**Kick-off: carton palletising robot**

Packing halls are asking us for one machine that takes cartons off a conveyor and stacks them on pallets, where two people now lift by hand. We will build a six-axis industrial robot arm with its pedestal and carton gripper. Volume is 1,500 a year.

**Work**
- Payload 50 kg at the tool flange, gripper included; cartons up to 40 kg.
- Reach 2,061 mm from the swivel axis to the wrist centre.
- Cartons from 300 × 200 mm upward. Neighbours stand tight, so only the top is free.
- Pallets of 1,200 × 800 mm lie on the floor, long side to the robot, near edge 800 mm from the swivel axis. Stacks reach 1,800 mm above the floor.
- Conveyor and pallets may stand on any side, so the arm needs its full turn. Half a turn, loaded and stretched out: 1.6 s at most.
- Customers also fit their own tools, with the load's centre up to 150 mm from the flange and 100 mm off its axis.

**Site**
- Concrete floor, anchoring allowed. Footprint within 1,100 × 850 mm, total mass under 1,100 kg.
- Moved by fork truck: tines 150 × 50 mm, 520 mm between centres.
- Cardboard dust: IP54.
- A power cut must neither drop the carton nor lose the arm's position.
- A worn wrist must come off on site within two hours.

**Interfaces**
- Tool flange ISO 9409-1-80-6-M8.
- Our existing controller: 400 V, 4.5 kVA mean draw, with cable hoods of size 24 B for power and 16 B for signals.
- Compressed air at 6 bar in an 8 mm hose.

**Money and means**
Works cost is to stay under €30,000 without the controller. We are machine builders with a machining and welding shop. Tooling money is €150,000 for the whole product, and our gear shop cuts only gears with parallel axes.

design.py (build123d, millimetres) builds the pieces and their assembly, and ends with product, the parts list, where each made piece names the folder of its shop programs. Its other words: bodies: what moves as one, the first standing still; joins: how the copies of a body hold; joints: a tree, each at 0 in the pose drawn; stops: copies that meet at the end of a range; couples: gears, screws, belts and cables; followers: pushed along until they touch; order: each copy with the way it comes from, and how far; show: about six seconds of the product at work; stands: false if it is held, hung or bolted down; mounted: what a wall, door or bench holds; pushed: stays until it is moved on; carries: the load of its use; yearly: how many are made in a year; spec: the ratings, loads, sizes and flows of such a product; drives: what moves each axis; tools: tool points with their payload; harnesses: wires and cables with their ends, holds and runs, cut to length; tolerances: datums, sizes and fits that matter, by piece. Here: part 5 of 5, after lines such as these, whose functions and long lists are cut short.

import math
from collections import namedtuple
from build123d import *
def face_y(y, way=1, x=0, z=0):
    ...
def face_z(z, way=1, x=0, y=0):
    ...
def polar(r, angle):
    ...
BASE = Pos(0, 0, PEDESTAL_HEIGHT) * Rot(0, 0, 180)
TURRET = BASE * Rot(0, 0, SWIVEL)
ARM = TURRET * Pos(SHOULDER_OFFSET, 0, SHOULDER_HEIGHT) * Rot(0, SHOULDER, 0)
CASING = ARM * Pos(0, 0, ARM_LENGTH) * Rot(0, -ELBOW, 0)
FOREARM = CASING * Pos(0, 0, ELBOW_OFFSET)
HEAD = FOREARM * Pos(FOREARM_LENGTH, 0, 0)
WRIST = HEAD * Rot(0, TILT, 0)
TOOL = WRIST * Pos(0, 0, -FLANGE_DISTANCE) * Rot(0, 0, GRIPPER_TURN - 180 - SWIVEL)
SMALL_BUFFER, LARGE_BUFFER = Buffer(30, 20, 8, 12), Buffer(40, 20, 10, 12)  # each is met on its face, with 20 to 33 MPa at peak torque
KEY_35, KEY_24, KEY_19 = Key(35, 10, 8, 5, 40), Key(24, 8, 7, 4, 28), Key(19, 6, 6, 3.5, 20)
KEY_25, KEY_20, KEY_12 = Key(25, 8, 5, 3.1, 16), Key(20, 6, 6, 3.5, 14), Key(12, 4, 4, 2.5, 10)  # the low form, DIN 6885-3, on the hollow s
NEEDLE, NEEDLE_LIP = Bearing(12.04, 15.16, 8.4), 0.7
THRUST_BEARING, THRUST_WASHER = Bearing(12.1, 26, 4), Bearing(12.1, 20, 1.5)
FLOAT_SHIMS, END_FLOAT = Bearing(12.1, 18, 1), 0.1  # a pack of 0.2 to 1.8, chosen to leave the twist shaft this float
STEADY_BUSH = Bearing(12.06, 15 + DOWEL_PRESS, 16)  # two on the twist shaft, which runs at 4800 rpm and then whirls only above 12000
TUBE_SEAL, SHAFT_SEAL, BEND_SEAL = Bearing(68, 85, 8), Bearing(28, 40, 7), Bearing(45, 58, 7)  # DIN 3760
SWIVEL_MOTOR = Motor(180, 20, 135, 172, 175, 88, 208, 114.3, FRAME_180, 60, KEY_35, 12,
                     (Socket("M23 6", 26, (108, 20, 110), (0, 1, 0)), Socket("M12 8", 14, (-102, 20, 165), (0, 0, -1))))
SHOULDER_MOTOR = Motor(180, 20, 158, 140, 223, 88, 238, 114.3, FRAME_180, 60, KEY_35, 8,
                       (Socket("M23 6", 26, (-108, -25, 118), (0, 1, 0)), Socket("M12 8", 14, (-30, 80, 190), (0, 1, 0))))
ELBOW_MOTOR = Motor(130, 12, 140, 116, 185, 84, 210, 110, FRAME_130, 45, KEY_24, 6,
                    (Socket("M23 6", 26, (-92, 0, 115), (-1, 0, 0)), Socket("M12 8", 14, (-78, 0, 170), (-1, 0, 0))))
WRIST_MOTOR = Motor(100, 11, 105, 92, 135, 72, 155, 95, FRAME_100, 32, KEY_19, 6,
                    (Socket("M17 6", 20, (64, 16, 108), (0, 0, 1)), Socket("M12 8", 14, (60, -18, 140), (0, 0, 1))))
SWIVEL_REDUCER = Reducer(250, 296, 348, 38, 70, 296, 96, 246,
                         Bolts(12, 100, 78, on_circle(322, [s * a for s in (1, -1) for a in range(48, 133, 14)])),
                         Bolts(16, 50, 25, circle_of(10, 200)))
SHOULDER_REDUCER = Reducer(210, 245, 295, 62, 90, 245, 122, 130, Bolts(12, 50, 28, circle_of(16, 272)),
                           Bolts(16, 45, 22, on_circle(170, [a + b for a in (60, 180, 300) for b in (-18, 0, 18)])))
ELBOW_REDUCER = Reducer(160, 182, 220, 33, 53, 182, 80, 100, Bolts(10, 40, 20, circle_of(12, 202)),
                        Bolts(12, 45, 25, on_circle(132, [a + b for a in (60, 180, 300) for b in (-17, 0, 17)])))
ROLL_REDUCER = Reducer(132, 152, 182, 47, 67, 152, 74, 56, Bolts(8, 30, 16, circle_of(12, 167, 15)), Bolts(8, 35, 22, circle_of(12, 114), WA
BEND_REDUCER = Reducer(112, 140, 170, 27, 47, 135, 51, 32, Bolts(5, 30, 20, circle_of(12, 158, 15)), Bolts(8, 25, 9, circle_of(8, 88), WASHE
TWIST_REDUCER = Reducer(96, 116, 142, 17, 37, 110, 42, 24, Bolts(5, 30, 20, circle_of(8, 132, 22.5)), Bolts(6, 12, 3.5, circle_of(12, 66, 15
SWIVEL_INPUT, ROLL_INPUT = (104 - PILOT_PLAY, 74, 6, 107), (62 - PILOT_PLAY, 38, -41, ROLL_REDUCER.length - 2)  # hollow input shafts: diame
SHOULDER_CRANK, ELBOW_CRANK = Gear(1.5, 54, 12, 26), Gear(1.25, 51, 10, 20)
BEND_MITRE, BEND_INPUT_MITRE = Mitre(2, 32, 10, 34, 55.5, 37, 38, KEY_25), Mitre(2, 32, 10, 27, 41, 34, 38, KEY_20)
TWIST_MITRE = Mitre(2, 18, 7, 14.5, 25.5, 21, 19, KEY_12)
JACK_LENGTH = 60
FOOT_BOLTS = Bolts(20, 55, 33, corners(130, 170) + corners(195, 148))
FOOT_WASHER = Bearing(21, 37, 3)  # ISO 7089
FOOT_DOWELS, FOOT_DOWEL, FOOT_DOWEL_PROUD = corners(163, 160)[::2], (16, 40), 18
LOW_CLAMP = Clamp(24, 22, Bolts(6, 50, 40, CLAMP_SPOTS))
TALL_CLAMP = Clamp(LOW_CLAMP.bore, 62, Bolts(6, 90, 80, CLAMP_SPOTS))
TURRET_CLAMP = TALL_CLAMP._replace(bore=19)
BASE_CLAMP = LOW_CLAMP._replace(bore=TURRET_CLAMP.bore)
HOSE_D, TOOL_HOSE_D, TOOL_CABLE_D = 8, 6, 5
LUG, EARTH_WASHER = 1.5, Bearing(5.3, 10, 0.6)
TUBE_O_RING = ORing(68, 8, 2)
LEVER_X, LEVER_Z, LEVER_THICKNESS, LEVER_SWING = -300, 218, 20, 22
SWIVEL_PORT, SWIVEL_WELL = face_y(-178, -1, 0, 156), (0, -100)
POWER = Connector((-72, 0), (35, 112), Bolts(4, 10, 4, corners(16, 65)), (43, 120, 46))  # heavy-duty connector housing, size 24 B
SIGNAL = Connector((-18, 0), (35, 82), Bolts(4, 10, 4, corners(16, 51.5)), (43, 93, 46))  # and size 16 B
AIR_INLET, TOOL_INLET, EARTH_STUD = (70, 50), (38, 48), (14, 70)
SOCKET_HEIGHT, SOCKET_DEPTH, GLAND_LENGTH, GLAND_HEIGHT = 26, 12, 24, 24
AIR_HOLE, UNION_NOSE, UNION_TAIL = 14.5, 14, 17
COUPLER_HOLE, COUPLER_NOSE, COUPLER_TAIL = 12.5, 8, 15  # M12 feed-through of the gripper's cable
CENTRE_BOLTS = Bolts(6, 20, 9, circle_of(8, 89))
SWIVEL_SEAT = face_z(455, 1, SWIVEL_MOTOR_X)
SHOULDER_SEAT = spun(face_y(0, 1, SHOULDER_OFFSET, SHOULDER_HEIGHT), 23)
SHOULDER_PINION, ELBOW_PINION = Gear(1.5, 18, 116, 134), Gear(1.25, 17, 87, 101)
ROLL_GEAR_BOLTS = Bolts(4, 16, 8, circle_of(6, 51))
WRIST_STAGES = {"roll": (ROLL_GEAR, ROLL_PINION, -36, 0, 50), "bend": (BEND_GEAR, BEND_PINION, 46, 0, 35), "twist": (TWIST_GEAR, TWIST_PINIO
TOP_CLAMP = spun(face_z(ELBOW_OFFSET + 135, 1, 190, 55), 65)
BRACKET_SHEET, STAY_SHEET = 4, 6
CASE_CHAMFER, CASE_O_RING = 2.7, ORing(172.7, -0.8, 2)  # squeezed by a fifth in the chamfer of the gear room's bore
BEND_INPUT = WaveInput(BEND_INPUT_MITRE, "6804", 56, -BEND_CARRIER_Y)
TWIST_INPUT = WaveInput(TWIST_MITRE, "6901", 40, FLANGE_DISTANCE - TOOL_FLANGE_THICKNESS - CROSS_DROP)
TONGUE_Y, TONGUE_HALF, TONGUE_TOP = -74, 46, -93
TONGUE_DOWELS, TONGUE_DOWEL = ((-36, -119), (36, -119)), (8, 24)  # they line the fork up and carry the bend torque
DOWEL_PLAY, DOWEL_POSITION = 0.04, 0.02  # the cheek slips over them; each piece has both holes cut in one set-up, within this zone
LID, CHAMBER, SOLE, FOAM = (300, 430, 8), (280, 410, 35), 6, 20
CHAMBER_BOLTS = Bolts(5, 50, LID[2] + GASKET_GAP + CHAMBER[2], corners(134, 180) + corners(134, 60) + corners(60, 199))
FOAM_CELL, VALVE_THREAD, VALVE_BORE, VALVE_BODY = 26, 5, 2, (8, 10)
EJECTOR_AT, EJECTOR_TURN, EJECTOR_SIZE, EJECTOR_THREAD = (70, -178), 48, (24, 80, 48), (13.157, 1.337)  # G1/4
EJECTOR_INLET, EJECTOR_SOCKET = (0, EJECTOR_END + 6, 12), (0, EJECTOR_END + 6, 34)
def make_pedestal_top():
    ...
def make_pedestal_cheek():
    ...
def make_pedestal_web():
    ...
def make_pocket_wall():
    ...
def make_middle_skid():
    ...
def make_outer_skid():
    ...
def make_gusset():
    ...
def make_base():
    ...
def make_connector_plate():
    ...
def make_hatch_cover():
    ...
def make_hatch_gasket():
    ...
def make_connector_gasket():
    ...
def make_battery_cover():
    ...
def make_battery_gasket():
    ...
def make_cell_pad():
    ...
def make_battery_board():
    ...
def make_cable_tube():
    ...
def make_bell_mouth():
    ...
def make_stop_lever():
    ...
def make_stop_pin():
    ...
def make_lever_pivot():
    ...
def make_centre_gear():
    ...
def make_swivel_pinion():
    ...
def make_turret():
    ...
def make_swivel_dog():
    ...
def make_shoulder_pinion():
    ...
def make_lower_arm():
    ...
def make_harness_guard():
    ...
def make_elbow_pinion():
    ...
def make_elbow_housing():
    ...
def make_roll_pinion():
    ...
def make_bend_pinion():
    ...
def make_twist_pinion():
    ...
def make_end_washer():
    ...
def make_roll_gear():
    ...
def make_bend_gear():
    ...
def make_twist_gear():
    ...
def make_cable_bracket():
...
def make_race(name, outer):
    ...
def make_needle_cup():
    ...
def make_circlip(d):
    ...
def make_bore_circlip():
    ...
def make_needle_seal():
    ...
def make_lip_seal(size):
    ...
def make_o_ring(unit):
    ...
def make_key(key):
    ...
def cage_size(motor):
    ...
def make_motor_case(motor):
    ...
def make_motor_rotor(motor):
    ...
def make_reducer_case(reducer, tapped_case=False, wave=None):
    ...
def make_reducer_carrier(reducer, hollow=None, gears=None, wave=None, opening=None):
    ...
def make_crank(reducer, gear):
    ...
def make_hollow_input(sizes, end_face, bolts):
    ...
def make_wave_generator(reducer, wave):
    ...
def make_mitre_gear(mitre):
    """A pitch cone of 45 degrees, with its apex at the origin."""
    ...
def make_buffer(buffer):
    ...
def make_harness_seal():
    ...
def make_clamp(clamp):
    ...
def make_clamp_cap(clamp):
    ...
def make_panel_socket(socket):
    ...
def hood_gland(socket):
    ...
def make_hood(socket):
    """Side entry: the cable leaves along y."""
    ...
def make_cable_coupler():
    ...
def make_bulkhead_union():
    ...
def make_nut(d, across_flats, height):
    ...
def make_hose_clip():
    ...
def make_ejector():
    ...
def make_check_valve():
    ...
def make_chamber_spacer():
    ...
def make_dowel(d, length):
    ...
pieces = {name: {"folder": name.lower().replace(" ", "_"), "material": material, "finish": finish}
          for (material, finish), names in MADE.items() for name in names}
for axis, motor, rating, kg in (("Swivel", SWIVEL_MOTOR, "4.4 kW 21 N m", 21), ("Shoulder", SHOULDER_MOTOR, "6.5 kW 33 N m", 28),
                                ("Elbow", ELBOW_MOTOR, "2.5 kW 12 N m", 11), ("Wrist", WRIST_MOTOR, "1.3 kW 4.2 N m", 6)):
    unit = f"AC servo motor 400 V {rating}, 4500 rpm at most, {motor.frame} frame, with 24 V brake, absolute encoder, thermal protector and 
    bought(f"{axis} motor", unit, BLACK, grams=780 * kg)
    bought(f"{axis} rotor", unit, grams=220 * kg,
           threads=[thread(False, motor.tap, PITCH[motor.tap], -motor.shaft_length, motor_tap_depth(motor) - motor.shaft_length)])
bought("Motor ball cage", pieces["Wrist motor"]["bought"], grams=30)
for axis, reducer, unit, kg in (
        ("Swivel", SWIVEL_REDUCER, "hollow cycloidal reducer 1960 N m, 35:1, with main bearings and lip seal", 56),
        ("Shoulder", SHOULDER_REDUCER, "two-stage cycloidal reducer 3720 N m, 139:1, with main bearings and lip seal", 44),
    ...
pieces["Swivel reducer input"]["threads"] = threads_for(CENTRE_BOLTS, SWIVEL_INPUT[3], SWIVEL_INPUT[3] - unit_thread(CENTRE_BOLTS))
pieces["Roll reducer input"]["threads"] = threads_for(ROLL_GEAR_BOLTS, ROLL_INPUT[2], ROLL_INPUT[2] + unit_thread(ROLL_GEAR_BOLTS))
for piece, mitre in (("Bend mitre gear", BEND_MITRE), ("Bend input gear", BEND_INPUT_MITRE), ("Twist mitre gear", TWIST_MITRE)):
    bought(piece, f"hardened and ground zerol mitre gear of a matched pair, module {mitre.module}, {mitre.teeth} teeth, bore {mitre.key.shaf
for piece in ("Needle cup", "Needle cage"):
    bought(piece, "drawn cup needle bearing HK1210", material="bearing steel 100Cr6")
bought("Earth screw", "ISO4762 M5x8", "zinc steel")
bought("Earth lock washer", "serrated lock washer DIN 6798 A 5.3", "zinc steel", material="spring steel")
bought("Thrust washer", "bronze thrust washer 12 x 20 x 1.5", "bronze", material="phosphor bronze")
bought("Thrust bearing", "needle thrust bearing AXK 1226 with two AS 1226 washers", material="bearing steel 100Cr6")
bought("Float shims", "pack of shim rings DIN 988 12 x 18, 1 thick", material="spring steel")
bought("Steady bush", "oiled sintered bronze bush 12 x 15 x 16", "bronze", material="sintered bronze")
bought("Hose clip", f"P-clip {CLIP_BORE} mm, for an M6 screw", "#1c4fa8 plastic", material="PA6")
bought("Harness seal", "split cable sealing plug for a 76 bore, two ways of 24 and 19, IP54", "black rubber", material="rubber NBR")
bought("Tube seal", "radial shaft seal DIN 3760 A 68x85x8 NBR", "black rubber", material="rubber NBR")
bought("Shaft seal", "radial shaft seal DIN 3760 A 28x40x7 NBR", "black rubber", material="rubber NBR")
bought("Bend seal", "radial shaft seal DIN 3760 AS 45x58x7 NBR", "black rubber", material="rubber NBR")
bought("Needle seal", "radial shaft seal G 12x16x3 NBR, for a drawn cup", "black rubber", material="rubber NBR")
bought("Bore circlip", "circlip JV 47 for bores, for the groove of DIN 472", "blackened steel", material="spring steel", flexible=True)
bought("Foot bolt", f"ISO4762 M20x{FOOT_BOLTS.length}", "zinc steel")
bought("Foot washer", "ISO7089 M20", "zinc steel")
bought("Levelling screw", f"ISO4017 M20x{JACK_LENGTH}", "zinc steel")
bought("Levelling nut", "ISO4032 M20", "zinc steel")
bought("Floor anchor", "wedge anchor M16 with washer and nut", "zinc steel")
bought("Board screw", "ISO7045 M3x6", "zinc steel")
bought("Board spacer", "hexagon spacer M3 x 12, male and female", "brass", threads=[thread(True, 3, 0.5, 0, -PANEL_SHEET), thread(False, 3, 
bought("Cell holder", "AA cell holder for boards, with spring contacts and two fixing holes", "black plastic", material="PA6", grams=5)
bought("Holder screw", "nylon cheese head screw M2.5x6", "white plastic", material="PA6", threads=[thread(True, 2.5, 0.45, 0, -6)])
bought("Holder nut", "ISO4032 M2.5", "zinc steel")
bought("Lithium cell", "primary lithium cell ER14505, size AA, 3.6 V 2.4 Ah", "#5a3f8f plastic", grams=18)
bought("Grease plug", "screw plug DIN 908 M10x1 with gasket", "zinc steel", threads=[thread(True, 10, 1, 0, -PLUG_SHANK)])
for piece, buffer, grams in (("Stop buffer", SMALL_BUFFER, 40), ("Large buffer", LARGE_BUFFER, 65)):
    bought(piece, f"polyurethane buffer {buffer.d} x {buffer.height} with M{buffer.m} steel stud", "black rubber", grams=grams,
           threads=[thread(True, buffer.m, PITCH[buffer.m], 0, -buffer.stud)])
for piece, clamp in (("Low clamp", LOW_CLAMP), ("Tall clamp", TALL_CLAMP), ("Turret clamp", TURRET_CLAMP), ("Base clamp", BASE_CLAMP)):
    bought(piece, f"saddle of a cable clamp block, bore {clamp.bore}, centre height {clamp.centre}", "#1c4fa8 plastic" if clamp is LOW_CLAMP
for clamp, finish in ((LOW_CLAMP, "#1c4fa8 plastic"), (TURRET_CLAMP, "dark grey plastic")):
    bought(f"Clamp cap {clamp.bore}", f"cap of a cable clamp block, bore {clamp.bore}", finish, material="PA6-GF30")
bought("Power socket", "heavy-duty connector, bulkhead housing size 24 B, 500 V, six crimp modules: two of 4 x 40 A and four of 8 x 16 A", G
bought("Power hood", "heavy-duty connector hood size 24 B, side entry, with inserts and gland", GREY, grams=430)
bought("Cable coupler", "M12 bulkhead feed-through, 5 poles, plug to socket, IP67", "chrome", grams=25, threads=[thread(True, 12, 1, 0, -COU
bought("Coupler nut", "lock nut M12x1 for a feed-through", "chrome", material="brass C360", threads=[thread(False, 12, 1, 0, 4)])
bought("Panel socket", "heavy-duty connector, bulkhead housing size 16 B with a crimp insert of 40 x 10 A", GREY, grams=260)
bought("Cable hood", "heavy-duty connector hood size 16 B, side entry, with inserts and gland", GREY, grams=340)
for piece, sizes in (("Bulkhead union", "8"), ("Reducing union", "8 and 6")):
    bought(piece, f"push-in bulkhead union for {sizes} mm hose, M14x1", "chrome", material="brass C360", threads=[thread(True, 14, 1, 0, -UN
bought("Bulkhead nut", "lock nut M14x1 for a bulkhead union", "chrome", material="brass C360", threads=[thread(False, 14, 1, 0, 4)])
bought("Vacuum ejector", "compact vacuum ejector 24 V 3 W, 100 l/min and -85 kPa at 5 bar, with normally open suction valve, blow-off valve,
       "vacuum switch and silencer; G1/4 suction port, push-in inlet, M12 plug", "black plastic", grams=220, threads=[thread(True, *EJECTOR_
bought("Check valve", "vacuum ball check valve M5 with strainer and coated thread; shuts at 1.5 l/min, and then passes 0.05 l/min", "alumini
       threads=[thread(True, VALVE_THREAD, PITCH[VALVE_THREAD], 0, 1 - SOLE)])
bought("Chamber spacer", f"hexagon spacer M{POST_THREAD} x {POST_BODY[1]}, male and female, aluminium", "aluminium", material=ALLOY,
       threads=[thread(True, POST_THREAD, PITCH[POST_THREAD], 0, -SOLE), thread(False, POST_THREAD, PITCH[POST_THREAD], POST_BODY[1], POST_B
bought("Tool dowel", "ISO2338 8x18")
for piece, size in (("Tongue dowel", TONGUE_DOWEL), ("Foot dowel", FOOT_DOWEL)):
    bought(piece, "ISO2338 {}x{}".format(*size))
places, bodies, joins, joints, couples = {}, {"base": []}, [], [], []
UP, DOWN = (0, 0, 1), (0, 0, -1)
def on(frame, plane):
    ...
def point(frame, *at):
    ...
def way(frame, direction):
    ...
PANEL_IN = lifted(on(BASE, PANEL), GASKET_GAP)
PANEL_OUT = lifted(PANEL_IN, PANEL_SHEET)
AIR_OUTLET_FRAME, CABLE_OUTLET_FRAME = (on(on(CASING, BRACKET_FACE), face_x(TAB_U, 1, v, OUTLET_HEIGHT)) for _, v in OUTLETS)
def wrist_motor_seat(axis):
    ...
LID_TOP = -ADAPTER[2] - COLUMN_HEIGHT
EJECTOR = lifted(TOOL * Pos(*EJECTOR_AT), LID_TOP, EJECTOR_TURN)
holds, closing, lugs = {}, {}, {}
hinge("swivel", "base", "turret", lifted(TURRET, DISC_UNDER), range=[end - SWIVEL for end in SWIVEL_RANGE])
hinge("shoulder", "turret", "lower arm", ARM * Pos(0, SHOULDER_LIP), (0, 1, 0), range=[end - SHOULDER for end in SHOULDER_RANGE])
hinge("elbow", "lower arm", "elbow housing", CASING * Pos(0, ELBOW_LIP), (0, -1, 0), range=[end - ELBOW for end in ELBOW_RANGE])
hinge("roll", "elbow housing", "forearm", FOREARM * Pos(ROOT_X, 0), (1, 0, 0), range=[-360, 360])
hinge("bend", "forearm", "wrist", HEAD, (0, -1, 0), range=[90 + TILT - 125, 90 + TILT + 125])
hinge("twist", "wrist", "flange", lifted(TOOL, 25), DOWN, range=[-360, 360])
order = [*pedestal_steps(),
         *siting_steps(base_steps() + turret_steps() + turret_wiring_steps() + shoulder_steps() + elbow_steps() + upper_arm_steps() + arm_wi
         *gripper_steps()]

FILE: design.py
# ---------------------------------------------------------------- wiring
# The controller stands in a cabinet of its own, with the six amplifiers, the brake outputs and the two-channel stop circuit,
# which removes torque and drops the brakes. Its cables end at the base. It fuses each rail; the currents are those at rated torque:
#   400 V three-phase, one amplifier a motor, by the power socket: swivel 18 A on 4 mm2 and shoulder 28 A on 6 mm2 (Turret harness),
#   elbow 10 A on 2.5 mm2, roll, bend and twist 3.6 A on 1 mm2 (Arm harness); peaks of 2.5 times as much last under a second.
#   The windings give 1.2 N m an ampere; at the axes' full speeds their back EMF is 270 to 310 V.
#   Earth, by the power socket: a wire to each motor, and to the connector plate, the lower arm and the elbow housing.
#   24 V, one output a brake, by the power socket: 0.4 to 1 A on 0.34 mm2, beside each motor's phases.
#   5 V, 0.15 A an encoder, and one data pair each, by the signal socket, the battery board and a screened cable to each motor.
#   Each screen goes to the board's frame ground, and from there by the spacers to the earthed plate and by two contacts to the controller.
#   3.6 V from either of the two cells on the battery board keeps the encoders' turn counts.
#   24 V, 0.15 A, two outputs and one input for the ejector: feed-through at the base, Arm harness, feed-through at the elbow, Gripper line.
#   Air, 6 bar, 200 l/min, always on: union at the base, Arm harness, union at the elbow, Gripper line.
# The ejector sucks unless it is told to stop, so a power failure, a stop or a broken lead keeps the carton held; only its blow-off frees it.
# If the air fails, its non-return valve shuts the box, but board leaks: a full load stays on for about 12 s. Its vacuum switch reports the fall
# at 50 kPa, and the controller sets the carton down in that time.

FEEDS = {  # motor copy, its sizes, its seat, phase wire, amps, brake amps, plug on the battery board
    "swivel": ("Swivel motor-1", SWIVEL_MOTOR, on(TURRET, SWIVEL_SEAT), "4 mm2", 18, 1, "J1"),
    "shoulder": ("Shoulder motor-1", SHOULDER_MOTOR, on(TURRET, SHOULDER_SEAT), "6 mm2", 28, 1, "J2"),
    "elbow": ("Elbow motor-1", ELBOW_MOTOR, on(CASING, face_y(0)), "2.5 mm2", 10, 0.7, "J3"),
    **{axis: (f"Wrist motor-{k}", WRIST_MOTOR, wrist_motor_seat(axis), "1 mm2", 3.6, 0.4, f"J{k + 3}") for k, axis in enumerate(WRIST_STAGES, 1)},
}
MOTOR_LEADS = (("U", "red"), ("V", "white"), ("W", "black"), ("PE", "green-yellow"), ("BK+", "orange"), ("BK-", "grey"))
SIGNAL_NETS = ["+5V", "GND", "+5V", "GND", *[f"ENC{k}_{line}" for k in range(1, 7) for line in "PN"], "FG", "FG"]
EJECTOR_CORES = (("tool +24V", "brown", 0.15), ("suction off", "white", 0.05), ("tool 0V", "blue", 0.15), ("vacuum good", "black", 0.01), ("blow off", "grey", 0.05))


def encoder_nets(ref):
    return ["+5V", "GND", "VBAT", "GND", f"ENC{ref[1]}_P", f"ENC{ref[1]}_N", "FG"]


def socket_insert(copy, at, count, offset, pitch):
    frame = PANEL_OUT * Pos(at[0], at[1] + offset, -SOCKET_DEPTH)
    pins = {str(k + 1): point(frame, (k % 4 - 1.5) * pitch, (k // 4 - (count / 4 - 1) / 2) * pitch, 0) for k in range(count)}
    return {"on": copy, "by": "ferrule", "at": point(frame, 0, 0, 0), "out": way(frame, DOWN), "pins": pins}


def motor_harness(name, after, axes, earths, offset, hold_names, runs):
    ends = {"power": socket_insert("Power socket-1", POWER.at, 6 * len(axes) + len(earths), offset, 6.5), **{lug: lugs[lug] for lug in earths}}
    wires, cables = [["PE", f"power.{pin}", f"{lug}.1", "2.5 mm2 flex green-yellow"] for pin, lug in enumerate(earths, 6 * len(axes) + 1)], []
    for k, axis in enumerate(axes):
        copy, motor, seat, size, amps, brake_amps, ref = FEEDS[axis]
        for kind, socket in zip(("motor", "encoder"), motor.sockets):
            ends[f"{axis} {kind}"] = {"on": copy, "by": socket.plug, "at": point(seat, *socket.at), "out": way(seat, socket.out),
                                      "keyed": "coded inserts and axis labels", "after": LAST_CLAMP}
        ends[ref] = {"board": "Battery board-1", "ref": ref, "keyed": "axis labels"}
        for pin, (lead, colour) in enumerate(MOTOR_LEADS, 1):
            wires.append(["PE" if lead == "PE" else f"{axis} {lead}", f"power.{6 * k + pin}", f"{axis} motor.{pin}",
                          f"{'0.34 mm2' if pin > 4 else size} flex 600 V {colour}", brake_amps if pin > 4 else amps * (pin < 4)])
        cables.append({"kind": "6x0.14 screened robot cable, twisted pairs", "d": 5, "from": ref, "to": f"{axis} encoder",
                       "cores": [[net, str(pin), str(pin), colour, 0.15 if pin < 3 else 0.01]
                                 for pin, (net, colour) in enumerate(zip(encoder_nets(ref), ("red", "black", "orange", "brown", "blue", "white", "screen")), 1)]})
    return {"name": name, "after": after, "ends": ends, "holds": {hold: holds[hold] for hold in hold_names}, "runs": runs, "wires": wires, "cables": cables}


def sleeved(*via, cover="sleeve"):
    return {"via": list(via), "cover": cover}


def fitting(copy, frame, at, out):
    return {"on": copy, "by": "fitting", "at": point(frame, *at), "out": way(frame, out)}


def tool_plug(copy, frame, at, out):
    return {"on": copy, "by": "M12 5", "at": point(frame, *at), "out": way(frame, out)}


def tool_cable(start, end):
    return {"kind": "5x0.25 robot cable", "d": TOOL_CABLE_D, "from": start, "to": end,
            "cores": [[net, str(pin), str(pin), colour, amps] for pin, (net, colour, amps) in enumerate(EJECTOR_CORES, 1)]}


def hose(d, colour, start, end):
    return {"kind": f"PU hose {colour}", "d": d, "from": start, "to": end}


def coil(turns):
    return [point(BASE, *polar(r, angle), z) for angle, r, z in turns]


def breakout(frame, at, along, **more):
    return {"at": point(frame, *at), "along": way(frame, along), **more}


# Each bundle lies in a loose, greased turn in the base's drum before it rises, so that a metre of it shares the swivel's half turn: angle, radius, height
ARM_COIL = ((150, 135, 30), (100, 135, 20), (50, 135, 20), (0, 135, 20), (-50, 125, 22), (-100, 105, 35), (-150, 70, 65), (-190, 25, 125), (-200, 12, 200))
TURRET_COIL = ((165, 125, 50), (110, 135, 55), (55, 138, 55), (0, 138, 55), (-55, 130, 58), (-105, 105, 68), (-140, 60, 92), (-130, 18, 140), (-90, 14, 220))
LAST_CLAMP, EARTH_SCREW = "Low clamp-5", lugs["plate"]["on"]
ELBOW_UNION, BASE_UNION = "Reducing union-1", "Bulkhead union-1"
BASE_COUPLER, ELBOW_COUPLER = "Cable coupler-2", "Cable coupler-1"
holds.update({"turret fan": breakout(TURRET, (12, 172, 398), (-0.25, 0.75, 0.6)), "stay": breakout(CASING, (-72, 103, TOP_CLAMP.origin.Z + STAY_SHEET + 21), (-1, 0, 0), tie="Cable stay-1"),
              "conduit": breakout(on(CASING, TOP_CLAMP), (0, 18, STAY_SHEET + LOW_CLAMP.centre), (0, 1, 0)), "elbow fan": breakout(FOREARM, (-175, 105, 137), (-0.85, 0, -0.53))})
turret_harness = motor_harness("Turret", "Turret clamp-1", ["swivel", "shoulder"], [], 36, ["turret base", "turret seal", "turret left", "turret fan"], [
    ["power", 180, "turret base"], ["J1", 195, "turret base"], ["J2", 195, "turret base"],
    sleeved("turret base", 1100, *coil(TURRET_COIL), "turret seal", cover="braid"),
    sleeved("turret seal", 135, "turret left"),
    sleeved("turret left", 65, "turret fan"),
    sleeved("turret fan", 240, "swivel motor"), sleeved("turret fan", 175, "shoulder motor"),
    ["turret fan", 80, "shoulder encoder"], ["turret fan", 515, point(TURRET, -90, 165, 400), point(TURRET, -240, 85, 385), "swivel encoder"]])
turret_harness["ends"]["shoulder motor"].update(mm2=6, amps=30)  # M23 power contacts for 6 mm2
arm_harness = motor_harness("Arm", LAST_CLAMP, ["elbow", "roll", "bend", "twist"], ["arm earth", "elbow earth"], -14, ["arm base", "arm seal", "turret right", "arm low", "arm high", "elbow side", "elbow top", "conduit", "stay", "elbow fan"], [
    sleeved("power", 220, "arm base", cover="braid"), ["air in", 170, "arm base"], ["tool in", 130, "arm base"], *[[ref, 190, "arm base"] for ref in ("J3", "J4", "J5", "J6")],
    sleeved("arm base", 1120, *coil(ARM_COIL), "arm seal", cover="braid"),
    sleeved("arm seal", 210, "turret right"),
    sleeved("turret right", 625, point(TURRET, -10, -285, 400), point(ARM, -20, -300, 20), "arm low"),
    sleeved("arm low", 335, "arm high"),
    sleeved("arm high", 800, point(ARM, -25, -262, 790), point(ARM, -30, -280, 940), point(FOREARM, 190, -310, -20), "elbow side", cover="grey sleeve"),
    sleeved("elbow side", 205, point(FOREARM, 262, -25, 145), "elbow top", cover="grey sleeve"),
    sleeved("elbow top", 18, "conduit", cover="grey sleeve"),
    sleeved("conduit", 253, "stay", 107, "elbow fan", cover="grey conduit 32"),
    *[run for axis, low, length in (("bend", 45, 340), ("twist", 10, 405), ("roll", -25, 380), ("elbow", -110, 430))
      for run in (sleeved("elbow fan", length, point(FOREARM, -235, 100, (low + 90) / 2), f"{axis} motor"), ["elbow fan", length + 50, point(FOREARM, -250, 110, (low + 60) / 2), f"{axis} encoder"])],
    ["elbow fan", 440, point(FOREARM, -240, 125, 40), point(FOREARM, -100, 160, 10), "air out"],
    ["elbow fan", 445, point(FOREARM, -240, 130, 30), point(FOREARM, -100, 165, -25), "tool out"],
    ["arm low", 205, "arm earth"], ["elbow fan", 430, point(FOREARM, -235, 80, -40), point(CASING, -170, 15, 50), "elbow earth"]])
arm_harness["ends"].update({"air in": fitting(BASE_UNION, PANEL_OUT, (*AIR_INLET, -UNION_TAIL), DOWN), "air out": fitting(ELBOW_UNION, AIR_OUTLET_FRAME, (0, 0, -UNION_TAIL), DOWN),
                            "tool in": tool_plug(BASE_COUPLER, PANEL_OUT, (*TOOL_INLET, -COUPLER_TAIL), DOWN),
                            "tool out": tool_plug(ELBOW_COUPLER, CABLE_OUTLET_FRAME, (0, 0, -COUPLER_TAIL), DOWN)})
arm_harness["cables"] += [hose(HOSE_D, "black", "air in", "air out"), tool_cable("tool in", "tool out")]
gripper_line = {
    "name": "Gripper line", "cables": [hose(TOOL_HOSE_D, "blue", "air in", "air out"), tool_cable("tool in", "tool out")],
    "ends": {"air in": fitting(ELBOW_UNION, AIR_OUTLET_FRAME, (0, 0, UNION_NOSE), UP), "air out": fitting("Vacuum ejector-1", EJECTOR, EJECTOR_INLET, (0, 1, 0)),
             "tool in": tool_plug(ELBOW_COUPLER, CABLE_OUTLET_FRAME, (0, 0, COUPLER_NOSE), UP), "tool out": tool_plug("Vacuum ejector-1", EJECTOR, EJECTOR_SOCKET, (0, 1, 0))},
    "holds": {hold: holds[hold] for hold in ("elbow clip", "forearm clip", "wrist clip", "column clip")},
    "runs": [["air in", 135, "elbow clip"], ["tool in", 110, "elbow clip"],
             sleeved("elbow clip", 920, point(FOREARM, 335, 60, 102), point(FOREARM, 420, -100, 120), point(FOREARM, 560, -220, 122), point(FOREARM, 690, -115, 92), "forearm clip",
                     365, point(HEAD, -110, -60, 105), point(WRIST, -20, -125, 80), "wrist clip", 600, "column clip", cover="blue spiral"),
             ["column clip", 190, point(TOOL, -76, -66, LID_TOP + 6), "air out"], ["column clip", 145, "tool out"]]}
supply_hose = {"name": "Supply hose", "runs": [["union", 1050, [450, -70, 720], [520, -40, 160], "plant"]], "cables": [hose(HOSE_D, "black", "plant", "union")],
               "ends": {"union": fitting(BASE_UNION, PANEL_OUT, (*AIR_INLET, UNION_NOSE), UP), "plant": {"by": "open", "at": [680, 200, 10], "out": [0, -1, 0]}}}
tool_lead = {"name": "Tool lead", "runs": [["base", 1050, [490, -38, 720], [530, -10, 160], "controller"]], "cables": [tool_cable("controller", "base")],
             "ends": {"base": tool_plug(BASE_COUPLER, PANEL_OUT, (*TOOL_INLET, COUPLER_NOSE), UP), "controller": {"by": "open", "at": [650, 240, 10], "out": [0, -1, 0]}}}
signal_link = {"name": "Signal link", "after": EARTH_SCREW,
               "ends": {"socket": socket_insert("Panel socket-1", SIGNAL.at, len(SIGNAL_NETS), -25, 4), "board": {"board": "Battery board-1", "ref": "J7"}},
               "runs": [sleeved("socket", 75, "board", cover="twisted")],
               "wires": [[net, f"socket.{pin}", f"board.{pin}", f"AWG24 {('black', 'red', 'white', 'blue')[pin % 2 + 2 * (pin > 4)]}", 0.45 if pin < 5 else 0.01]
                         for pin, net in enumerate(SIGNAL_NETS, 1)]}
earth_lead = {"name": "Earth", "after": EARTH_SCREW,
              "ends": {"socket": {"on": "Power socket-1", "by": "ferrule", "at": point(PANEL_OUT, POWER.at[0], 52, -SOCKET_DEPTH), "out": way(PANEL_IN, DOWN)},
                       "plate": lugs["plate"]},
              "runs": [["socket", 110, "plate"]], "wires": [["PE", "socket.1", "plate.1", "6 mm2 flex green-yellow"]]}
controller_cables = [{"name": name, "runs": [["hood", 950, [470, y + 10, 520], [520, y + 40, 160], "controller"]],
                      "ends": {"hood": {"on": f"{socket}-1", "drawn": f"{hood}-1", "by": "heavy-duty", "at": point(places[hood][0], *hood_gland(sizes)), "out": [0, 0, -1]},
                               "controller": {"by": "open", "at": [560 + 30 * k, y + 260, 15], "out": [0, -1, 0]}},
                      "cables": [{"kind": kind, "d": d, "from": "hood", "to": "controller"}]}
                     for k, name, kind, d, socket, hood, sizes in ((1, "Power cable", "motor and brake cable", 22, "Power socket", "Power hood", POWER),
                                                                   (2, "Encoder cable", "screened encoder cable", 13, "Panel socket", "Cable hood", SIGNAL))
                     for y in [-sizes.at[0]]]
harnesses = [turret_harness, arm_harness, signal_link, earth_lead, *controller_cables, tool_lead, supply_hose, gripper_line]

if __name__ == "__main__":
    assembly = Compound(children=[
        *[place * piece for piece in [make_pedestal_top()] for place in places["Pedestal top"]],  # Pedestal top
        *[place * piece for piece in [make_pedestal_cheek()] for place in places["Pedestal cheek"]],  # Pedestal cheek
        *[place * piece for piece in [make_pedestal_web()] for place in places["Pedestal web"]],  # Pedestal web
        *[place * piece for piece in [make_pocket_wall()] for place in places["Pocket wall"]],  # Pocket wall
        *[place * piece for piece in [make_middle_skid()] for place in places["Middle skid"]],  # Middle skid
        *[place * piece for piece in [make_outer_skid()] for place in places["Outer skid"]],  # Outer skid
        *[place * piece for piece in [make_gusset()] for place in places["Gusset"]],  # Gusset
        *[place * piece for piece in [make_base()] for place in places["Base"]],  # Base
        *[place * piece for piece in [make_turret()] for place in places["Turret"]],  # Turret
        *[place * piece for piece in [make_lower_arm()] for place in places["Lower arm"]],  # Lower arm
        *[place * piece for piece in [make_elbow_housing()] for place in places["Elbow housing"]],  # Elbow housing
        *[place * piece for piece in [make_roll_housing()] for place in places["Roll housing"]],  # Roll housing
        *[place * piece for piece in [make_forearm()] for place in places["Forearm"]],  # Forearm
        *[place * piece for piece in [make_tilting_body()] for place in places["Tilting body"]],  # Tilting body
        *[place * piece for piece in [make_wrist_cheek()] for place in places["Wrist cheek"]],  # Wrist cheek
        *[place * piece for piece in [make_forearm_root()] for place in places["Forearm root"]],  # Forearm root
        *[place * piece for piece in [make_gear_cover()] for place in places["Gear cover"]],  # Gear cover
        *[place * piece for piece in [make_front_cover()] for place in places["Front cover"]],  # Front cover
        *[place * piece for piece in [make_hatch_cover()] for place in places["Hatch cover"]],  # Hatch cover
        *[place * piece for piece in [make_harness_guard()] for place in places["Harness guard"]],  # Harness guard
        *[place * piece for piece in [make_stop_lever()] for place in places["Stop lever"]],  # Stop lever
        *[place * piece for piece in [make_stop_pin()] for place in places["Stop pin"]],  # Stop pin
        *[place * piece for piece in [make_lever_pivot()] for place in places["Lever pivot"]],  # Lever pivot
        *[place * piece for piece in [make_bell_mouth()] for place in places["Bell mouth"]],  # Bell mouth
        *[place * piece for piece in [make_cable_bracket()] for place in places["Cable bracket"]],  # Cable bracket
        *[place * piece for piece in [make_cable_stay()] for place in places["Cable stay"]],  # Cable stay
        *[place * piece for piece in [make_connector_plate()] for place in places["Connector plate"]],  # Connector plate
        *[place * piece for piece in [make_battery_cover()] for place in places["Battery cover"]],  # Battery cover
        *[place * piece for piece in [make_swivel_dog()] for place in places["Swivel dog"]],  # Swivel dog
        *[place * piece for piece in [make_cable_tube()] for place in places["Cable tube"]],  # Cable tube
        *[place * piece for piece in [make_tool_flange()] for place in places["Tool flange"]],  # Tool flange
        *[place * piece for piece in [make_mitre_cartridge()] for place in places["Mitre cartridge"]],  # Mitre cartridge
        *[place * piece for piece in [make_centre_gear()] for place in places["Centre gear"]],  # Centre gear
        *[place * piece for piece in [make_swivel_pinion()] for place in places["Swivel pinion"]],  # Swivel pinion
        *[place * piece for piece in [make_shoulder_pinion()] for place in places["Shoulder pinion"]],  # Shoulder pinion
        *[place * piece for piece in [make_elbow_pinion()] for place in places["Elbow pinion"]],  # Elbow pinion
        *[place * piece for piece in [make_roll_pinion()] for place in places["Roll pinion"]],  # Roll pinion
        *[place * piece for piece in [make_bend_pinion()] for place in places["Bend pinion"]],  # Bend pinion
        *[place * piece for piece in [make_twist_pinion()] for place in places["Twist pinion"]],  # Twist pinion
        *[place * piece for piece in [make_roll_gear()] for place in places["Roll gear"]],  # Roll gear
        *[place * piece for piece in [make_bend_gear()] for place in places["Bend gear"]],  # Bend gear
        *[place * piece for piece in [make_twist_gear()] for place in places["Twist gear"]],  # Twist gear
        *[place * piece for piece in [make_cross_gear()] for place in places["Cross gear"]],  # Cross gear
        *[place * piece for piece in [make_idler_gear()] for place in places["Idler gear"]],  # Idler gear
        *[place * piece for piece in [make_bend_shaft()] for place in places["Bend shaft"]],  # Bend shaft
        *[place * piece for piece in [make_bend_stub()] for place in places["Bend stub"]],  # Bend stub
        *[place * piece for piece in [make_bend_sleeve()] for place in places["Bend sleeve"]],  # Bend sleeve
        *[place * piece for piece in [make_twist_sleeve()] for place in places["Twist sleeve"]],  # Twist sleeve
        *[place * piece for piece in [make_cross_shaft()] for place in places["Cross shaft"]],  # Cross shaft
        *[place * piece for piece in [make_idler_pin()] for place in places["Idler pin"]],  # Idler pin
        *[place * piece for piece in [make_end_washer()] for place in places["End washer"]],  # End washer
        *[place * piece for piece in [make_twist_shaft()] for place in places["Twist shaft"]],  # Twist shaft
        *[place * piece for piece in [make_twist_stub()] for place in places["Twist stub"]],  # Twist stub
        *[place * piece for piece in [make_gripper_adapter()] for place in places["Gripper adapter"]],  # Gripper adapter
        *[place * piece for piece in [make_gripper_column()] for place in places["Gripper column"]],  # Gripper column
        *[place * piece for piece in [make_gripper_lid()] for place in places["Gripper lid"]],  # Gripper lid
        *[place * piece for piece in [make_long_chamber_wall()] for place in places["Long chamber wall"]],  # Long chamber wall
        *[place * piece for piece in [make_short_chamber_wall()] for place in places["Short chamber wall"]],  # Short chamber wall
        *[place * piece for piece in [make_suction_plate()] for place in places["Suction plate"]],  # Suction plate
        *[place * piece for piece in [make_connector_gasket()] for place in places["Connector gasket"]],  # Connector gasket
        *[place * piece for piece in [make_hatch_gasket()] for place in places["Hatch gasket"]],  # Hatch gasket
        *[place * piece for piece in [make_battery_gasket()] for place in places["Battery gasket"]],  # Battery gasket
        *[place * piece for piece in [make_chamber_gasket()] for place in places["Chamber gasket"]],  # Chamber gasket
        *[place * piece for piece in [make_suction_foam()] for place in places["Suction foam"]],  # Suction foam
        *[place * piece for piece in [make_cell_pad()] for place in places["Cell pad"]],  # Cell pad
        *[place * piece for piece in [make_battery_board()] for place in places["Battery board"]],  # Battery board
        *[place * piece for piece in [make_motor_case(SWIVEL_MOTOR)] for place in places["Swivel motor"]],  # Swivel motor
        *[place * piece for piece in [make_motor_rotor(SWIVEL_MOTOR)] for place in places["Swivel rotor"]],  # Swivel rotor
        *[place * piece for piece in [make_motor_case(SHOULDER_MOTOR)] for place in places["Shoulder motor"]],  # Shoulder motor
        *[place * piece for piece in [make_motor_rotor(SHOULDER_MOTOR)] for place in places["Shoulder rotor"]],  # Shoulder rotor
        *[place * piece for piece in [make_motor_case(ELBOW_MOTOR)] for place in places["Elbow motor"]],  # Elbow motor
        *[place * piece for piece in [make_motor_rotor(ELBOW_MOTOR)] for place in places["Elbow rotor"]],  # Elbow rotor
        *[place * piece for piece in [make_motor_case(WRIST_MOTOR)] for place in places["Wrist motor"]],  # Wrist motor
        *[place * piece for piece in [make_motor_rotor(WRIST_MOTOR)] for place in places["Wrist rotor"]],  # Wrist rotor
        *[place * piece for piece in [make_ring(cage_size(WRIST_MOTOR))] for place in places["Motor ball cage"]],  # Motor ball cage
        *[place * piece for piece in [make_reducer_case(SWIVEL_REDUCER, tapped_case=True)] for place in places["Swivel reducer case"]],  # Swivel reducer case
        *[place * piece for piece in [make_reducer_carrier(SWIVEL_REDUCER, hollow=SWIVEL_INPUT, opening=SWIVEL_WELL)] for place in places["Swivel reducer carrier"]],  # Swivel reducer carrier
        *[place * piece for piece in [make_hollow_input(SWIVEL_INPUT, face_z(SWIVEL_INPUT[3]), CENTRE_BOLTS)] for place in places["Swivel reducer input"]],  # Swivel reducer input
        *[place * piece for piece in [make_reducer_case(SHOULDER_REDUCER)] for place in places["Shoulder reducer case"]],  # Shoulder reducer case
        *[place * piece for piece in [make_reducer_carrier(SHOULDER_REDUCER, gears=(SHOULDER_CRANK, SHOULDER_PINION))] for place in places["Shoulder reducer carrier"]],  # Shoulder reducer carrier
        *[place * piece for piece in [make_crank(SHOULDER_REDUCER, SHOULDER_CRANK)] for place in places["Shoulder reducer crank"]],  # Shoulder reducer crank
        *[place * piece for piece in [make_reducer_case(ELBOW_REDUCER)] for place in places["Elbow reducer case"]],  # Elbow reducer case
        *[place * piece for piece in [make_reducer_carrier(ELBOW_REDUCER, gears=(ELBOW_CRANK, ELBOW_PINION))] for place in places["Elbow reducer carrier"]],  # Elbow reducer carrier
        *[place * piece for piece in [make_crank(ELBOW_REDUCER, ELBOW_CRANK)] for place in places["Elbow reducer crank"]],  # Elbow reducer crank
        *[place * piece for piece in [make_reducer_case(ROLL_REDUCER, tapped_case=True)] for place in places["Roll reducer case"]],  # Roll reducer case
        *[place * piece for piece in [make_reducer_carrier(ROLL_REDUCER, hollow=ROLL_INPUT)] for place in places["Roll reducer carrier"]],  # Roll reducer carrier
        *[place * piece for piece in [make_hollow_input(ROLL_INPUT, face_z(ROLL_INPUT[2], -1), ROLL_GEAR_BOLTS)] for place in places["Roll reducer input"]],  # Roll reducer input
        *[place * piece for piece in [make_reducer_case(BEND_REDUCER, wave=BEND_INPUT)] for place in places["Bend reducer case"]],  # Bend reducer case
        *[place * piece for piece in [make_reducer_carrier(BEND_REDUCER, wave=BEND_INPUT)] for place in places["Bend reducer carrier"]],  # Bend reducer carrier
        *[place * piece for piece in [make_wave_generator(BEND_REDUCER, BEND_INPUT)] for place in places["Bend reducer input"]],  # Bend reducer input
        *[place * piece for piece in [make_race(BEND_INPUT.bearing, False)] for place in places["Bend input inner ring"]],  # Bend input inner ring
        *[place * piece for piece in [make_race(BEND_INPUT.bearing, True)] for place in places["Bend input outer ring"]],  # Bend input outer ring
        *[place * piece for piece in [make_reducer_case(TWIST_REDUCER, wave=TWIST_INPUT)] for place in places["Twist reducer case"]],  # Twist reducer case
        *[place * piece for piece in [make_reducer_carrier(TWIST_REDUCER, wave=TWIST_INPUT)] for place in places["Twist reducer carrier"]],  # Twist reducer carrier
        *[place * piece for piece in [make_wave_generator(TWIST_REDUCER, TWIST_INPUT)] for place in places["Twist reducer input"]],  # Twist reducer input
        *[place * piece for piece in [make_race(TWIST_INPUT.bearing, False)] for place in places["Twist input inner ring"]],  # Twist input inner ring
        *[place * piece for piece in [make_race(TWIST_INPUT.bearing, True)] for place in places["Twist input outer ring"]],  # Twist input outer ring
        *[place * piece for piece in [make_mitre_gear(BEND_MITRE)] for place in places["Bend mitre gear"]],  # Bend mitre gear
        *[place * piece for piece in [make_mitre_gear(BEND_INPUT_MITRE)] for place in places["Bend input gear"]],  # Bend input gear
        *[place * piece for piece in [make_mitre_gear(TWIST_MITRE)] for place in places["Twist mitre gear"]],  # Twist mitre gear
        *[place * piece for piece in [make_needle_cup()] for place in places["Needle cup"]],  # Needle cup
        *[place * piece for piece in [make_ring(NEEDLE)] for place in places["Needle cage"]],  # Needle cage
        *[place * piece for piece in [make_cap_screw(5, 8)] for place in places["Earth screw"]],  # Earth screw
        *[place * piece for piece in [make_ring(EARTH_WASHER)] for place in places["Earth lock washer"]],  # Earth lock washer
        *[place * piece for piece in [make_ring(THRUST_WASHER)] for place in places["Thrust washer"]],  # Thrust washer
        *[place * piece for piece in [make_ring(THRUST_BEARING)] for place in places["Thrust bearing"]],  # Thrust bearing
        *[place * piece for piece in [make_ring(FLOAT_SHIMS)] for place in places["Float shims"]],  # Float shims

        *[place * piece for piece in [make_ring(STEADY_BUSH)] for place in places["Steady bush"]],  # Steady bush
        *[place * piece for piece in [make_hose_clip()] for place in places["Hose clip"]],  # Hose clip
        *[place * piece for piece in [make_harness_seal()] for place in places["Harness seal"]],  # Harness seal
        *[place * piece for piece in [make_lip_seal(TUBE_SEAL)] for place in places["Tube seal"]],  # Tube seal
        *[place * piece for piece in [make_lip_seal(SHAFT_SEAL)] for place in places["Shaft seal"]],  # Shaft seal
        *[place * piece for piece in [make_lip_seal(BEND_SEAL)] for place in places["Bend seal"]],  # Bend seal
        *[place * piece for piece in [make_needle_seal()] for place in places["Needle seal"]],  # Needle seal
        *[place * piece for piece in [make_bore_circlip()] for place in places["Bore circlip"]],  # Bore circlip
        *[place * piece for piece in [make_cap_screw(FOOT_BOLTS.m, FOOT_BOLTS.length)] for place in places["Foot bolt"]],  # Foot bolt
        *[place * piece for piece in [make_ring(FOOT_WASHER)] for place in places["Foot washer"]],  # Foot washer
        *[place * piece for piece in [make_hex_screw(20, JACK_LENGTH, 30, 12.5)] for place in places["Levelling screw"]],  # Levelling screw
        *[place * piece for piece in [make_nut(20, 30, 18)] for place in places["Levelling nut"]],  # Levelling nut
        *[place * piece for piece in [make_anchor()] for place in places["Floor anchor"]],  # Floor anchor
        *[place * piece for piece in [make_pan_screw(3, 6, 5.6, 2.4)] for place in places["Board screw"]],  # Board screw
        *[place * piece for piece in [make_board_spacer()] for place in places["Board spacer"]],  # Board spacer
        *[place * piece for piece in [make_cell_holder()] for place in places["Cell holder"]],  # Cell holder
        *[place * piece for piece in [make_pan_screw(2.5, 6, 4.5, 1.6)] for place in places["Holder screw"]],  # Holder screw
        *[place * piece for piece in [make_nut(2.5, 5, 2)] for place in places["Holder nut"]],  # Holder nut
        *[place * piece for piece in [make_cell()] for place in places["Lithium cell"]],  # Lithium cell
        *[place * piece for piece in [make_grease_plug()] for place in places["Grease plug"]],  # Grease plug
        *[place * piece for piece in [make_buffer(SMALL_BUFFER)] for place in places["Stop buffer"]],  # Stop buffer
        *[place * piece for piece in [make_buffer(LARGE_BUFFER)] for place in places["Large buffer"]],  # Large buffer
        *[place * piece for piece in [make_clamp(LOW_CLAMP)] for place in places["Low clamp"]],  # Low clamp
        *[place * piece for piece in [make_clamp(TALL_CLAMP)] for place in places["Tall clamp"]],  # Tall clamp
        *[place * piece for piece in [make_clamp(TURRET_CLAMP)] for place in places["Turret clamp"]],  # Turret clamp
        *[place * piece for piece in [make_clamp(BASE_CLAMP)] for place in places["Base clamp"]],  # Base clamp
        *[place * piece for piece in [make_clamp_cap(LOW_CLAMP)] for place in places["Clamp cap 24"]],  # Clamp cap 24
        *[place * piece for piece in [make_clamp_cap(TURRET_CLAMP)] for place in places["Clamp cap 19"]],  # Clamp cap 19
        *[place * piece for piece in [make_panel_socket(POWER)] for place in places["Power socket"]],  # Power socket
        *[place * piece for piece in [make_hood(POWER)] for place in places["Power hood"]],  # Power hood
        *[place * piece for piece in [make_cable_coupler()] for place in places["Cable coupler"]],  # Cable coupler
        *[place * piece for piece in [make_nut(12, 17, 4)] for place in places["Coupler nut"]],  # Coupler nut
        *[place * piece for piece in [make_panel_socket(SIGNAL)] for place in places["Panel socket"]],  # Panel socket
        *[place * piece for piece in [make_hood(SIGNAL)] for place in places["Cable hood"]],  # Cable hood
        *[place * piece for piece in [make_bulkhead_union()] for place in places["Bulkhead union"]],  # Bulkhead union
        *[place * piece for piece in [make_bulkhead_union()] for place in places["Reducing union"]],  # Reducing union
        *[place * piece for piece in [make_nut(14, 17, 4)] for place in places["Bulkhead nut"]],  # Bulkhead nut
        *[place * piece for piece in [make_ejector()] for place in places["Vacuum ejector"]],  # Vacuum ejector
        *[place * piece for piece in [make_check_valve()] for place in places["Check valve"]],  # Check valve
        *[place * piece for piece in [make_chamber_spacer()] for place in places["Chamber spacer"]],  # Chamber spacer
        *[place * piece for piece in [make_dowel(8, 18)] for place in places["Tool dowel"]],  # Tool dowel
        *[place * piece for piece in [make_dowel(*TONGUE_DOWEL)] for place in places["Tongue dowel"]],  # Tongue dowel
        *[place * piece for piece in [make_dowel(*FOOT_DOWEL)] for place in places["Foot dowel"]],  # Foot dowel
        *[place * piece for piece in [make_o_ring(TUBE_O_RING)] for place in places["O-ring 64"]],  # O-ring 64
        *[place * piece for piece in [make_o_ring(SWIVEL_REDUCER)] for place in places["O-ring 290"]],  # O-ring 290
        *[place * piece for piece in [make_race("6011", False)] for place in places["Inner ring 6011"]],  # Inner ring 6011
        *[place * piece for piece in [make_race("6011", True)] for place in places["Outer ring 6011"]],  # Outer ring 6011
        *[place * piece for piece in [make_o_ring(SWIVEL_MOTOR)] for place in places["O-ring 110"]],  # O-ring 110
        *[place * piece for piece in [make_key(KEY_35)] for place in places["Key 10x40"]],  # Key 10x40
        *[place * piece for piece in [make_o_ring(SHOULDER_REDUCER)] for place in places["O-ring 239"]],  # O-ring 239
        *[place * piece for piece in [make_o_ring(ELBOW_REDUCER)] for place in places["O-ring 176"]],  # O-ring 176
        *[place * piece for piece in [make_o_ring(ELBOW_MOTOR)] for place in places["O-ring 106"]],  # O-ring 106
        *[place * piece for piece in [make_key(KEY_24)] for place in places["Key 8x28"]],  # Key 8x28
        *[place * piece for piece in [make_race("6005", False)] for place in places["Inner ring 6005"]],  # Inner ring 6005
        *[place * piece for piece in [make_race("6005", True)] for place in places["Outer ring 6005"]],  # Outer ring 6005
        *[place * piece for piece in [make_race("6805", False)] for place in places["Inner ring 6805"]],  # Inner ring 6805
        *[place * piece for piece in [make_race("6805", True)] for place in places["Outer ring 6805"]],  # Outer ring 6805
        *[place * piece for piece in [make_o_ring(ROLL_REDUCER)] for place in places["O-ring 149"]],  # O-ring 149
        *[place * piece for piece in [make_o_ring(CASE_O_RING)] for place in places["O-ring 169"]],  # O-ring 169
        *[place * piece for piece in [make_shim(25)] for place in places["Shim 25"]],  # Shim 25
        *[place * piece for piece in [make_key(KEY_25)] for place in places["Key 8x16"]],  # Key 8x16
        *[place * piece for piece in [make_circlip(25)] for place in places["Circlip 25"]],  # Circlip 25
        *[place * piece for piece in [make_shim(12)] for place in places["Shim 12"]],  # Shim 12
        *[place * piece for piece in [make_key(KEY_12)] for place in places["Key 4x10"]],  # Key 4x10
        *[place * piece for piece in [make_circlip(12)] for place in places["Circlip 12"]],  # Circlip 12
        *[place * piece for piece in [make_race("6001", False)] for place in places["Inner ring 6001"]],  # Inner ring 6001
        *[place * piece for piece in [make_race("6001", True)] for place in places["Outer ring 6001"]],  # Outer ring 6001
        *[place * piece for piece in [make_o_ring(BEND_REDUCER)] for place in places["O-ring 132"]],  # O-ring 132
        *[place * piece for piece in [make_shim(20)] for place in places["Shim 20"]],  # Shim 20
        *[place * piece for piece in [make_key(KEY_20)] for place in places["Key 6x14"]],  # Key 6x14
        *[place * piece for piece in [make_circlip(20)] for place in places["Circlip 20"]],  # Circlip 20
        *[place * piece for piece in [make_o_ring(TWIST_REDUCER)] for place in places["O-ring 107"]],  # O-ring 107
        *[place * piece for piece in [make_race("6808", False)] for place in places["Inner ring 6808"]],  # Inner ring 6808
        *[place * piece for piece in [make_race("6808", True)] for place in places["Outer ring 6808"]],  # Outer ring 6808
        *[place * piece for piece in [make_o_ring(WRIST_MOTOR)] for place in places["O-ring 91"]],  # O-ring 91
        *[place * piece for piece in [make_key(KEY_19)] for place in places["Key 6x20"]],  # Key 6x20
        *[place * piece for piece in [make_cap_screw(4, 8)] for place in places["Screw M4x8"]],  # Screw M4x8
        *[place * piece for piece in [make_cap_screw(4, 10)] for place in places["Screw M4x10"]],  # Screw M4x10
        *[place * piece for piece in [make_cap_screw(4, 16)] for place in places["Screw M4x16"]],  # Screw M4x16
        *[place * piece for piece in [make_cap_screw(5, 12)] for place in places["Screw M5x12"]],  # Screw M5x12
        *[place * piece for piece in [make_cap_screw(5, 30)] for place in places["Screw M5x30"]],  # Screw M5x30
        *[place * piece for piece in [make_cap_screw(5, 50)] for place in places["Screw M5x50"]],  # Screw M5x50
        *[place * piece for piece in [make_cap_screw(6, 12)] for place in places["Screw M6x12"]],  # Screw M6x12
        *[place * piece for piece in [make_cap_screw(6, 16)] for place in places["Screw M6x16"]],  # Screw M6x16
        *[place * piece for piece in [make_cap_screw(6, 20)] for place in places["Screw M6x20"]],  # Screw M6x20
        *[place * piece for piece in [make_cap_screw(6, 35)] for place in places["Screw M6x35"]],  # Screw M6x35
        *[place * piece for piece in [make_cap_screw(6, 50)] for place in places["Screw M6x50"]],  # Screw M6x50
        *[place * piece for piece in [make_cap_screw(6, 55)] for place in places["Screw M6x55"]],  # Screw M6x55
        *[place * piece for piece in [make_cap_screw(6, 75)] for place in places["Screw M6x75"]],  # Screw M6x75
        *[place * piece for piece in [make_cap_screw(6, 90)] for place in places["Screw M6x90"]],  # Screw M6x90
        *[place * piece for piece in [make_cap_screw(8, 10)] for place in places["Screw M8x10"]],  # Screw M8x10
        *[place * piece for piece in [make_cap_screw(8, 20)] for place in places["Screw M8x20"]],  # Screw M8x20
        *[place * piece for piece in [make_cap_screw(8, 25)] for place in places["Screw M8x25"]],  # Screw M8x25
        *[place * piece for piece in [make_cap_screw(8, 30)] for place in places["Screw M8x30"]],  # Screw M8x30
        *[place * piece for piece in [make_cap_screw(8, 100)] for place in places["Screw M8x100"]],  # Screw M8x100
        *[place * piece for piece in [make_cap_screw(10, 40)] for place in places["Screw M10x40"]],  # Screw M10x40
        *[place * piece for piece in [make_cap_screw(12, 35)] for place in places["Screw M12x35"]],  # Screw M12x35
        *[place * piece for piece in [make_cap_screw(12, 45)] for place in places["Screw M12x45"]],  # Screw M12x45
        *[place * piece for piece in [make_cap_screw(12, 50)] for place in places["Screw M12x50"]],  # Screw M12x50
        *[place * piece for piece in [make_cap_screw(12, 100)] for place in places["Screw M12x100"]],  # Screw M12x100
        *[place * piece for piece in [make_cap_screw(16, 45)] for place in places["Screw M16x45"]],  # Screw M16x45
        *[place * piece for piece in [make_cap_screw(16, 50)] for place in places["Screw M16x50"]],  # Screw M16x50
        *[place * piece for piece in [make_washer_screw(8, 25)] for place in places["Washer screw M8x25"]],  # Washer screw M8x25
        *[place * piece for piece in [make_washer_screw(8, 35)] for place in places["Washer screw M8x35"]],  # Washer screw M8x35
        *[place * piece for piece in [make_washer_screw(8, 40)] for place in places["Washer screw M8x40"]],  # Washer screw M8x40
        *[place * piece for piece in [make_washer_screw(10, 40)] for place in places["Washer screw M10x40"]],  # Washer screw M10x40
    ])


def drive(joint, motor, copy, rated, peak, speed, **more):
    return {"joint": joint, "by": [f"{motor} motor-{copy}", f"{motor} rotor-{copy}"], "rated": rated, "peak": peak, "speed": speed, "brake": True, **more}


def reaching(swivel, shoulder, elbow, twist, seconds):
    return {"move": {"swivel": swivel, "shoulder": shoulder, "elbow": elbow, "roll": 0, "bend": shoulder - elbow, "twist": twist}, "seconds": seconds}


def dowel_holes(side):
    """The close sizes of the two dowel holes on one side of the wrist's tongue joint."""
    return {"features": [{"at": [x, TONGUE_Y + side * TONGUE_DOWEL[1] / 4, z], "size": "H7", "position": DOWEL_POSITION} for x, z in TONGUE_DOWELS]}


product = {
    "name": "Six-axis palletising robot on a pedestal",
    "yearly": 1500,
    "pieces": pieces,
    "bodies": bodies,
    "joins": joins,
    "joints": joints,
    "couples": couples,
    "followers": [{"joint": "stop lever", "between": ["Stop lever-1", "Stop pin-1"], "pushed": True}],
    "stops": [{"joint": "stop lever", "at": side * LEVER_SWING, "between": ["Stop lever-1", f"Large buffer-{k}"]} for k, side in ((1, 1), (2, -1))],
    # Motor torque times ratio at 80 % (70 % in the wrist), or the reducer's rating where that is less.
    # Ratios: 128, 139, 139, 96, 93 and 73; at full speed each motor turns 3850 to 4360 rpm. The peaks are the controller's limits.
    # The twist motor turns with the roll as well as with the bend
    "drives": [drive("swivel", "Swivel", 1, 1960, 4900, 180), drive("shoulder", "Shoulder", 1, 3670, 7800, 178), drive("elbow", "Elbow", 1, 1225, 3060, 178),
               drive("roll", "Wrist", 1, 280, 660, 250), drive("bend", "Wrist", 2, 260, 400, 250, **{"with": "roll"}),
               drive("twist", "Wrist", 3, 150, 230, 360, **{"with": "bend"})],
    "tools": [{"on": "Tool flange-1", "at": point(TOOL, 0, 0, 0), "payload_kg": 50}],
    "harnesses": harnesses,
    "order": order,
    "tolerances": {"Tilting body": dowel_holes(1), "Wrist cheek": dowel_holes(-1)},
    "show": [reaching(-120, 45, -12, 0, 1.5), reaching(-120, 25, 10, 0, 0.6), reaching(65, 30, 15, 90, 1.5), reaching(65, 75, -5, 90, 1),
             {"move": {"swivel": 0, "shoulder": 20, "elbow": 40, "roll": 90, "bend": 60, "twist": 180}, "seconds": 1.4}, reaching(0, 0, 0, 0, 1)],
    "carries": [{"on": ["Suction plate-1"], "newtons": 400}],  # the payload less the gripper
    "stands": False,
    "mounted": ["Middle skid-1", "Outer skid-1", "Outer skid-2", *[name for name in bodies["base"] if name.startswith("Floor anchor")]],
    "spec": {"grams": 939000, "volts": 400, "watts": 4500, "ip": 54, "mates": [["Tool flange-1", "PCD 80"]],
             "flows": [{"of": "air", "bar": 0.7, "in": point(TOOL, 0, 0, LID_TOP - CHAMBER_BOLTS.grip - SOLE / 2),  # a vacuum of so many bar
                        "out": point(TOOL, *EJECTOR_AT, LID_TOP + 10), "bore": VALVE_BORE}]},
}
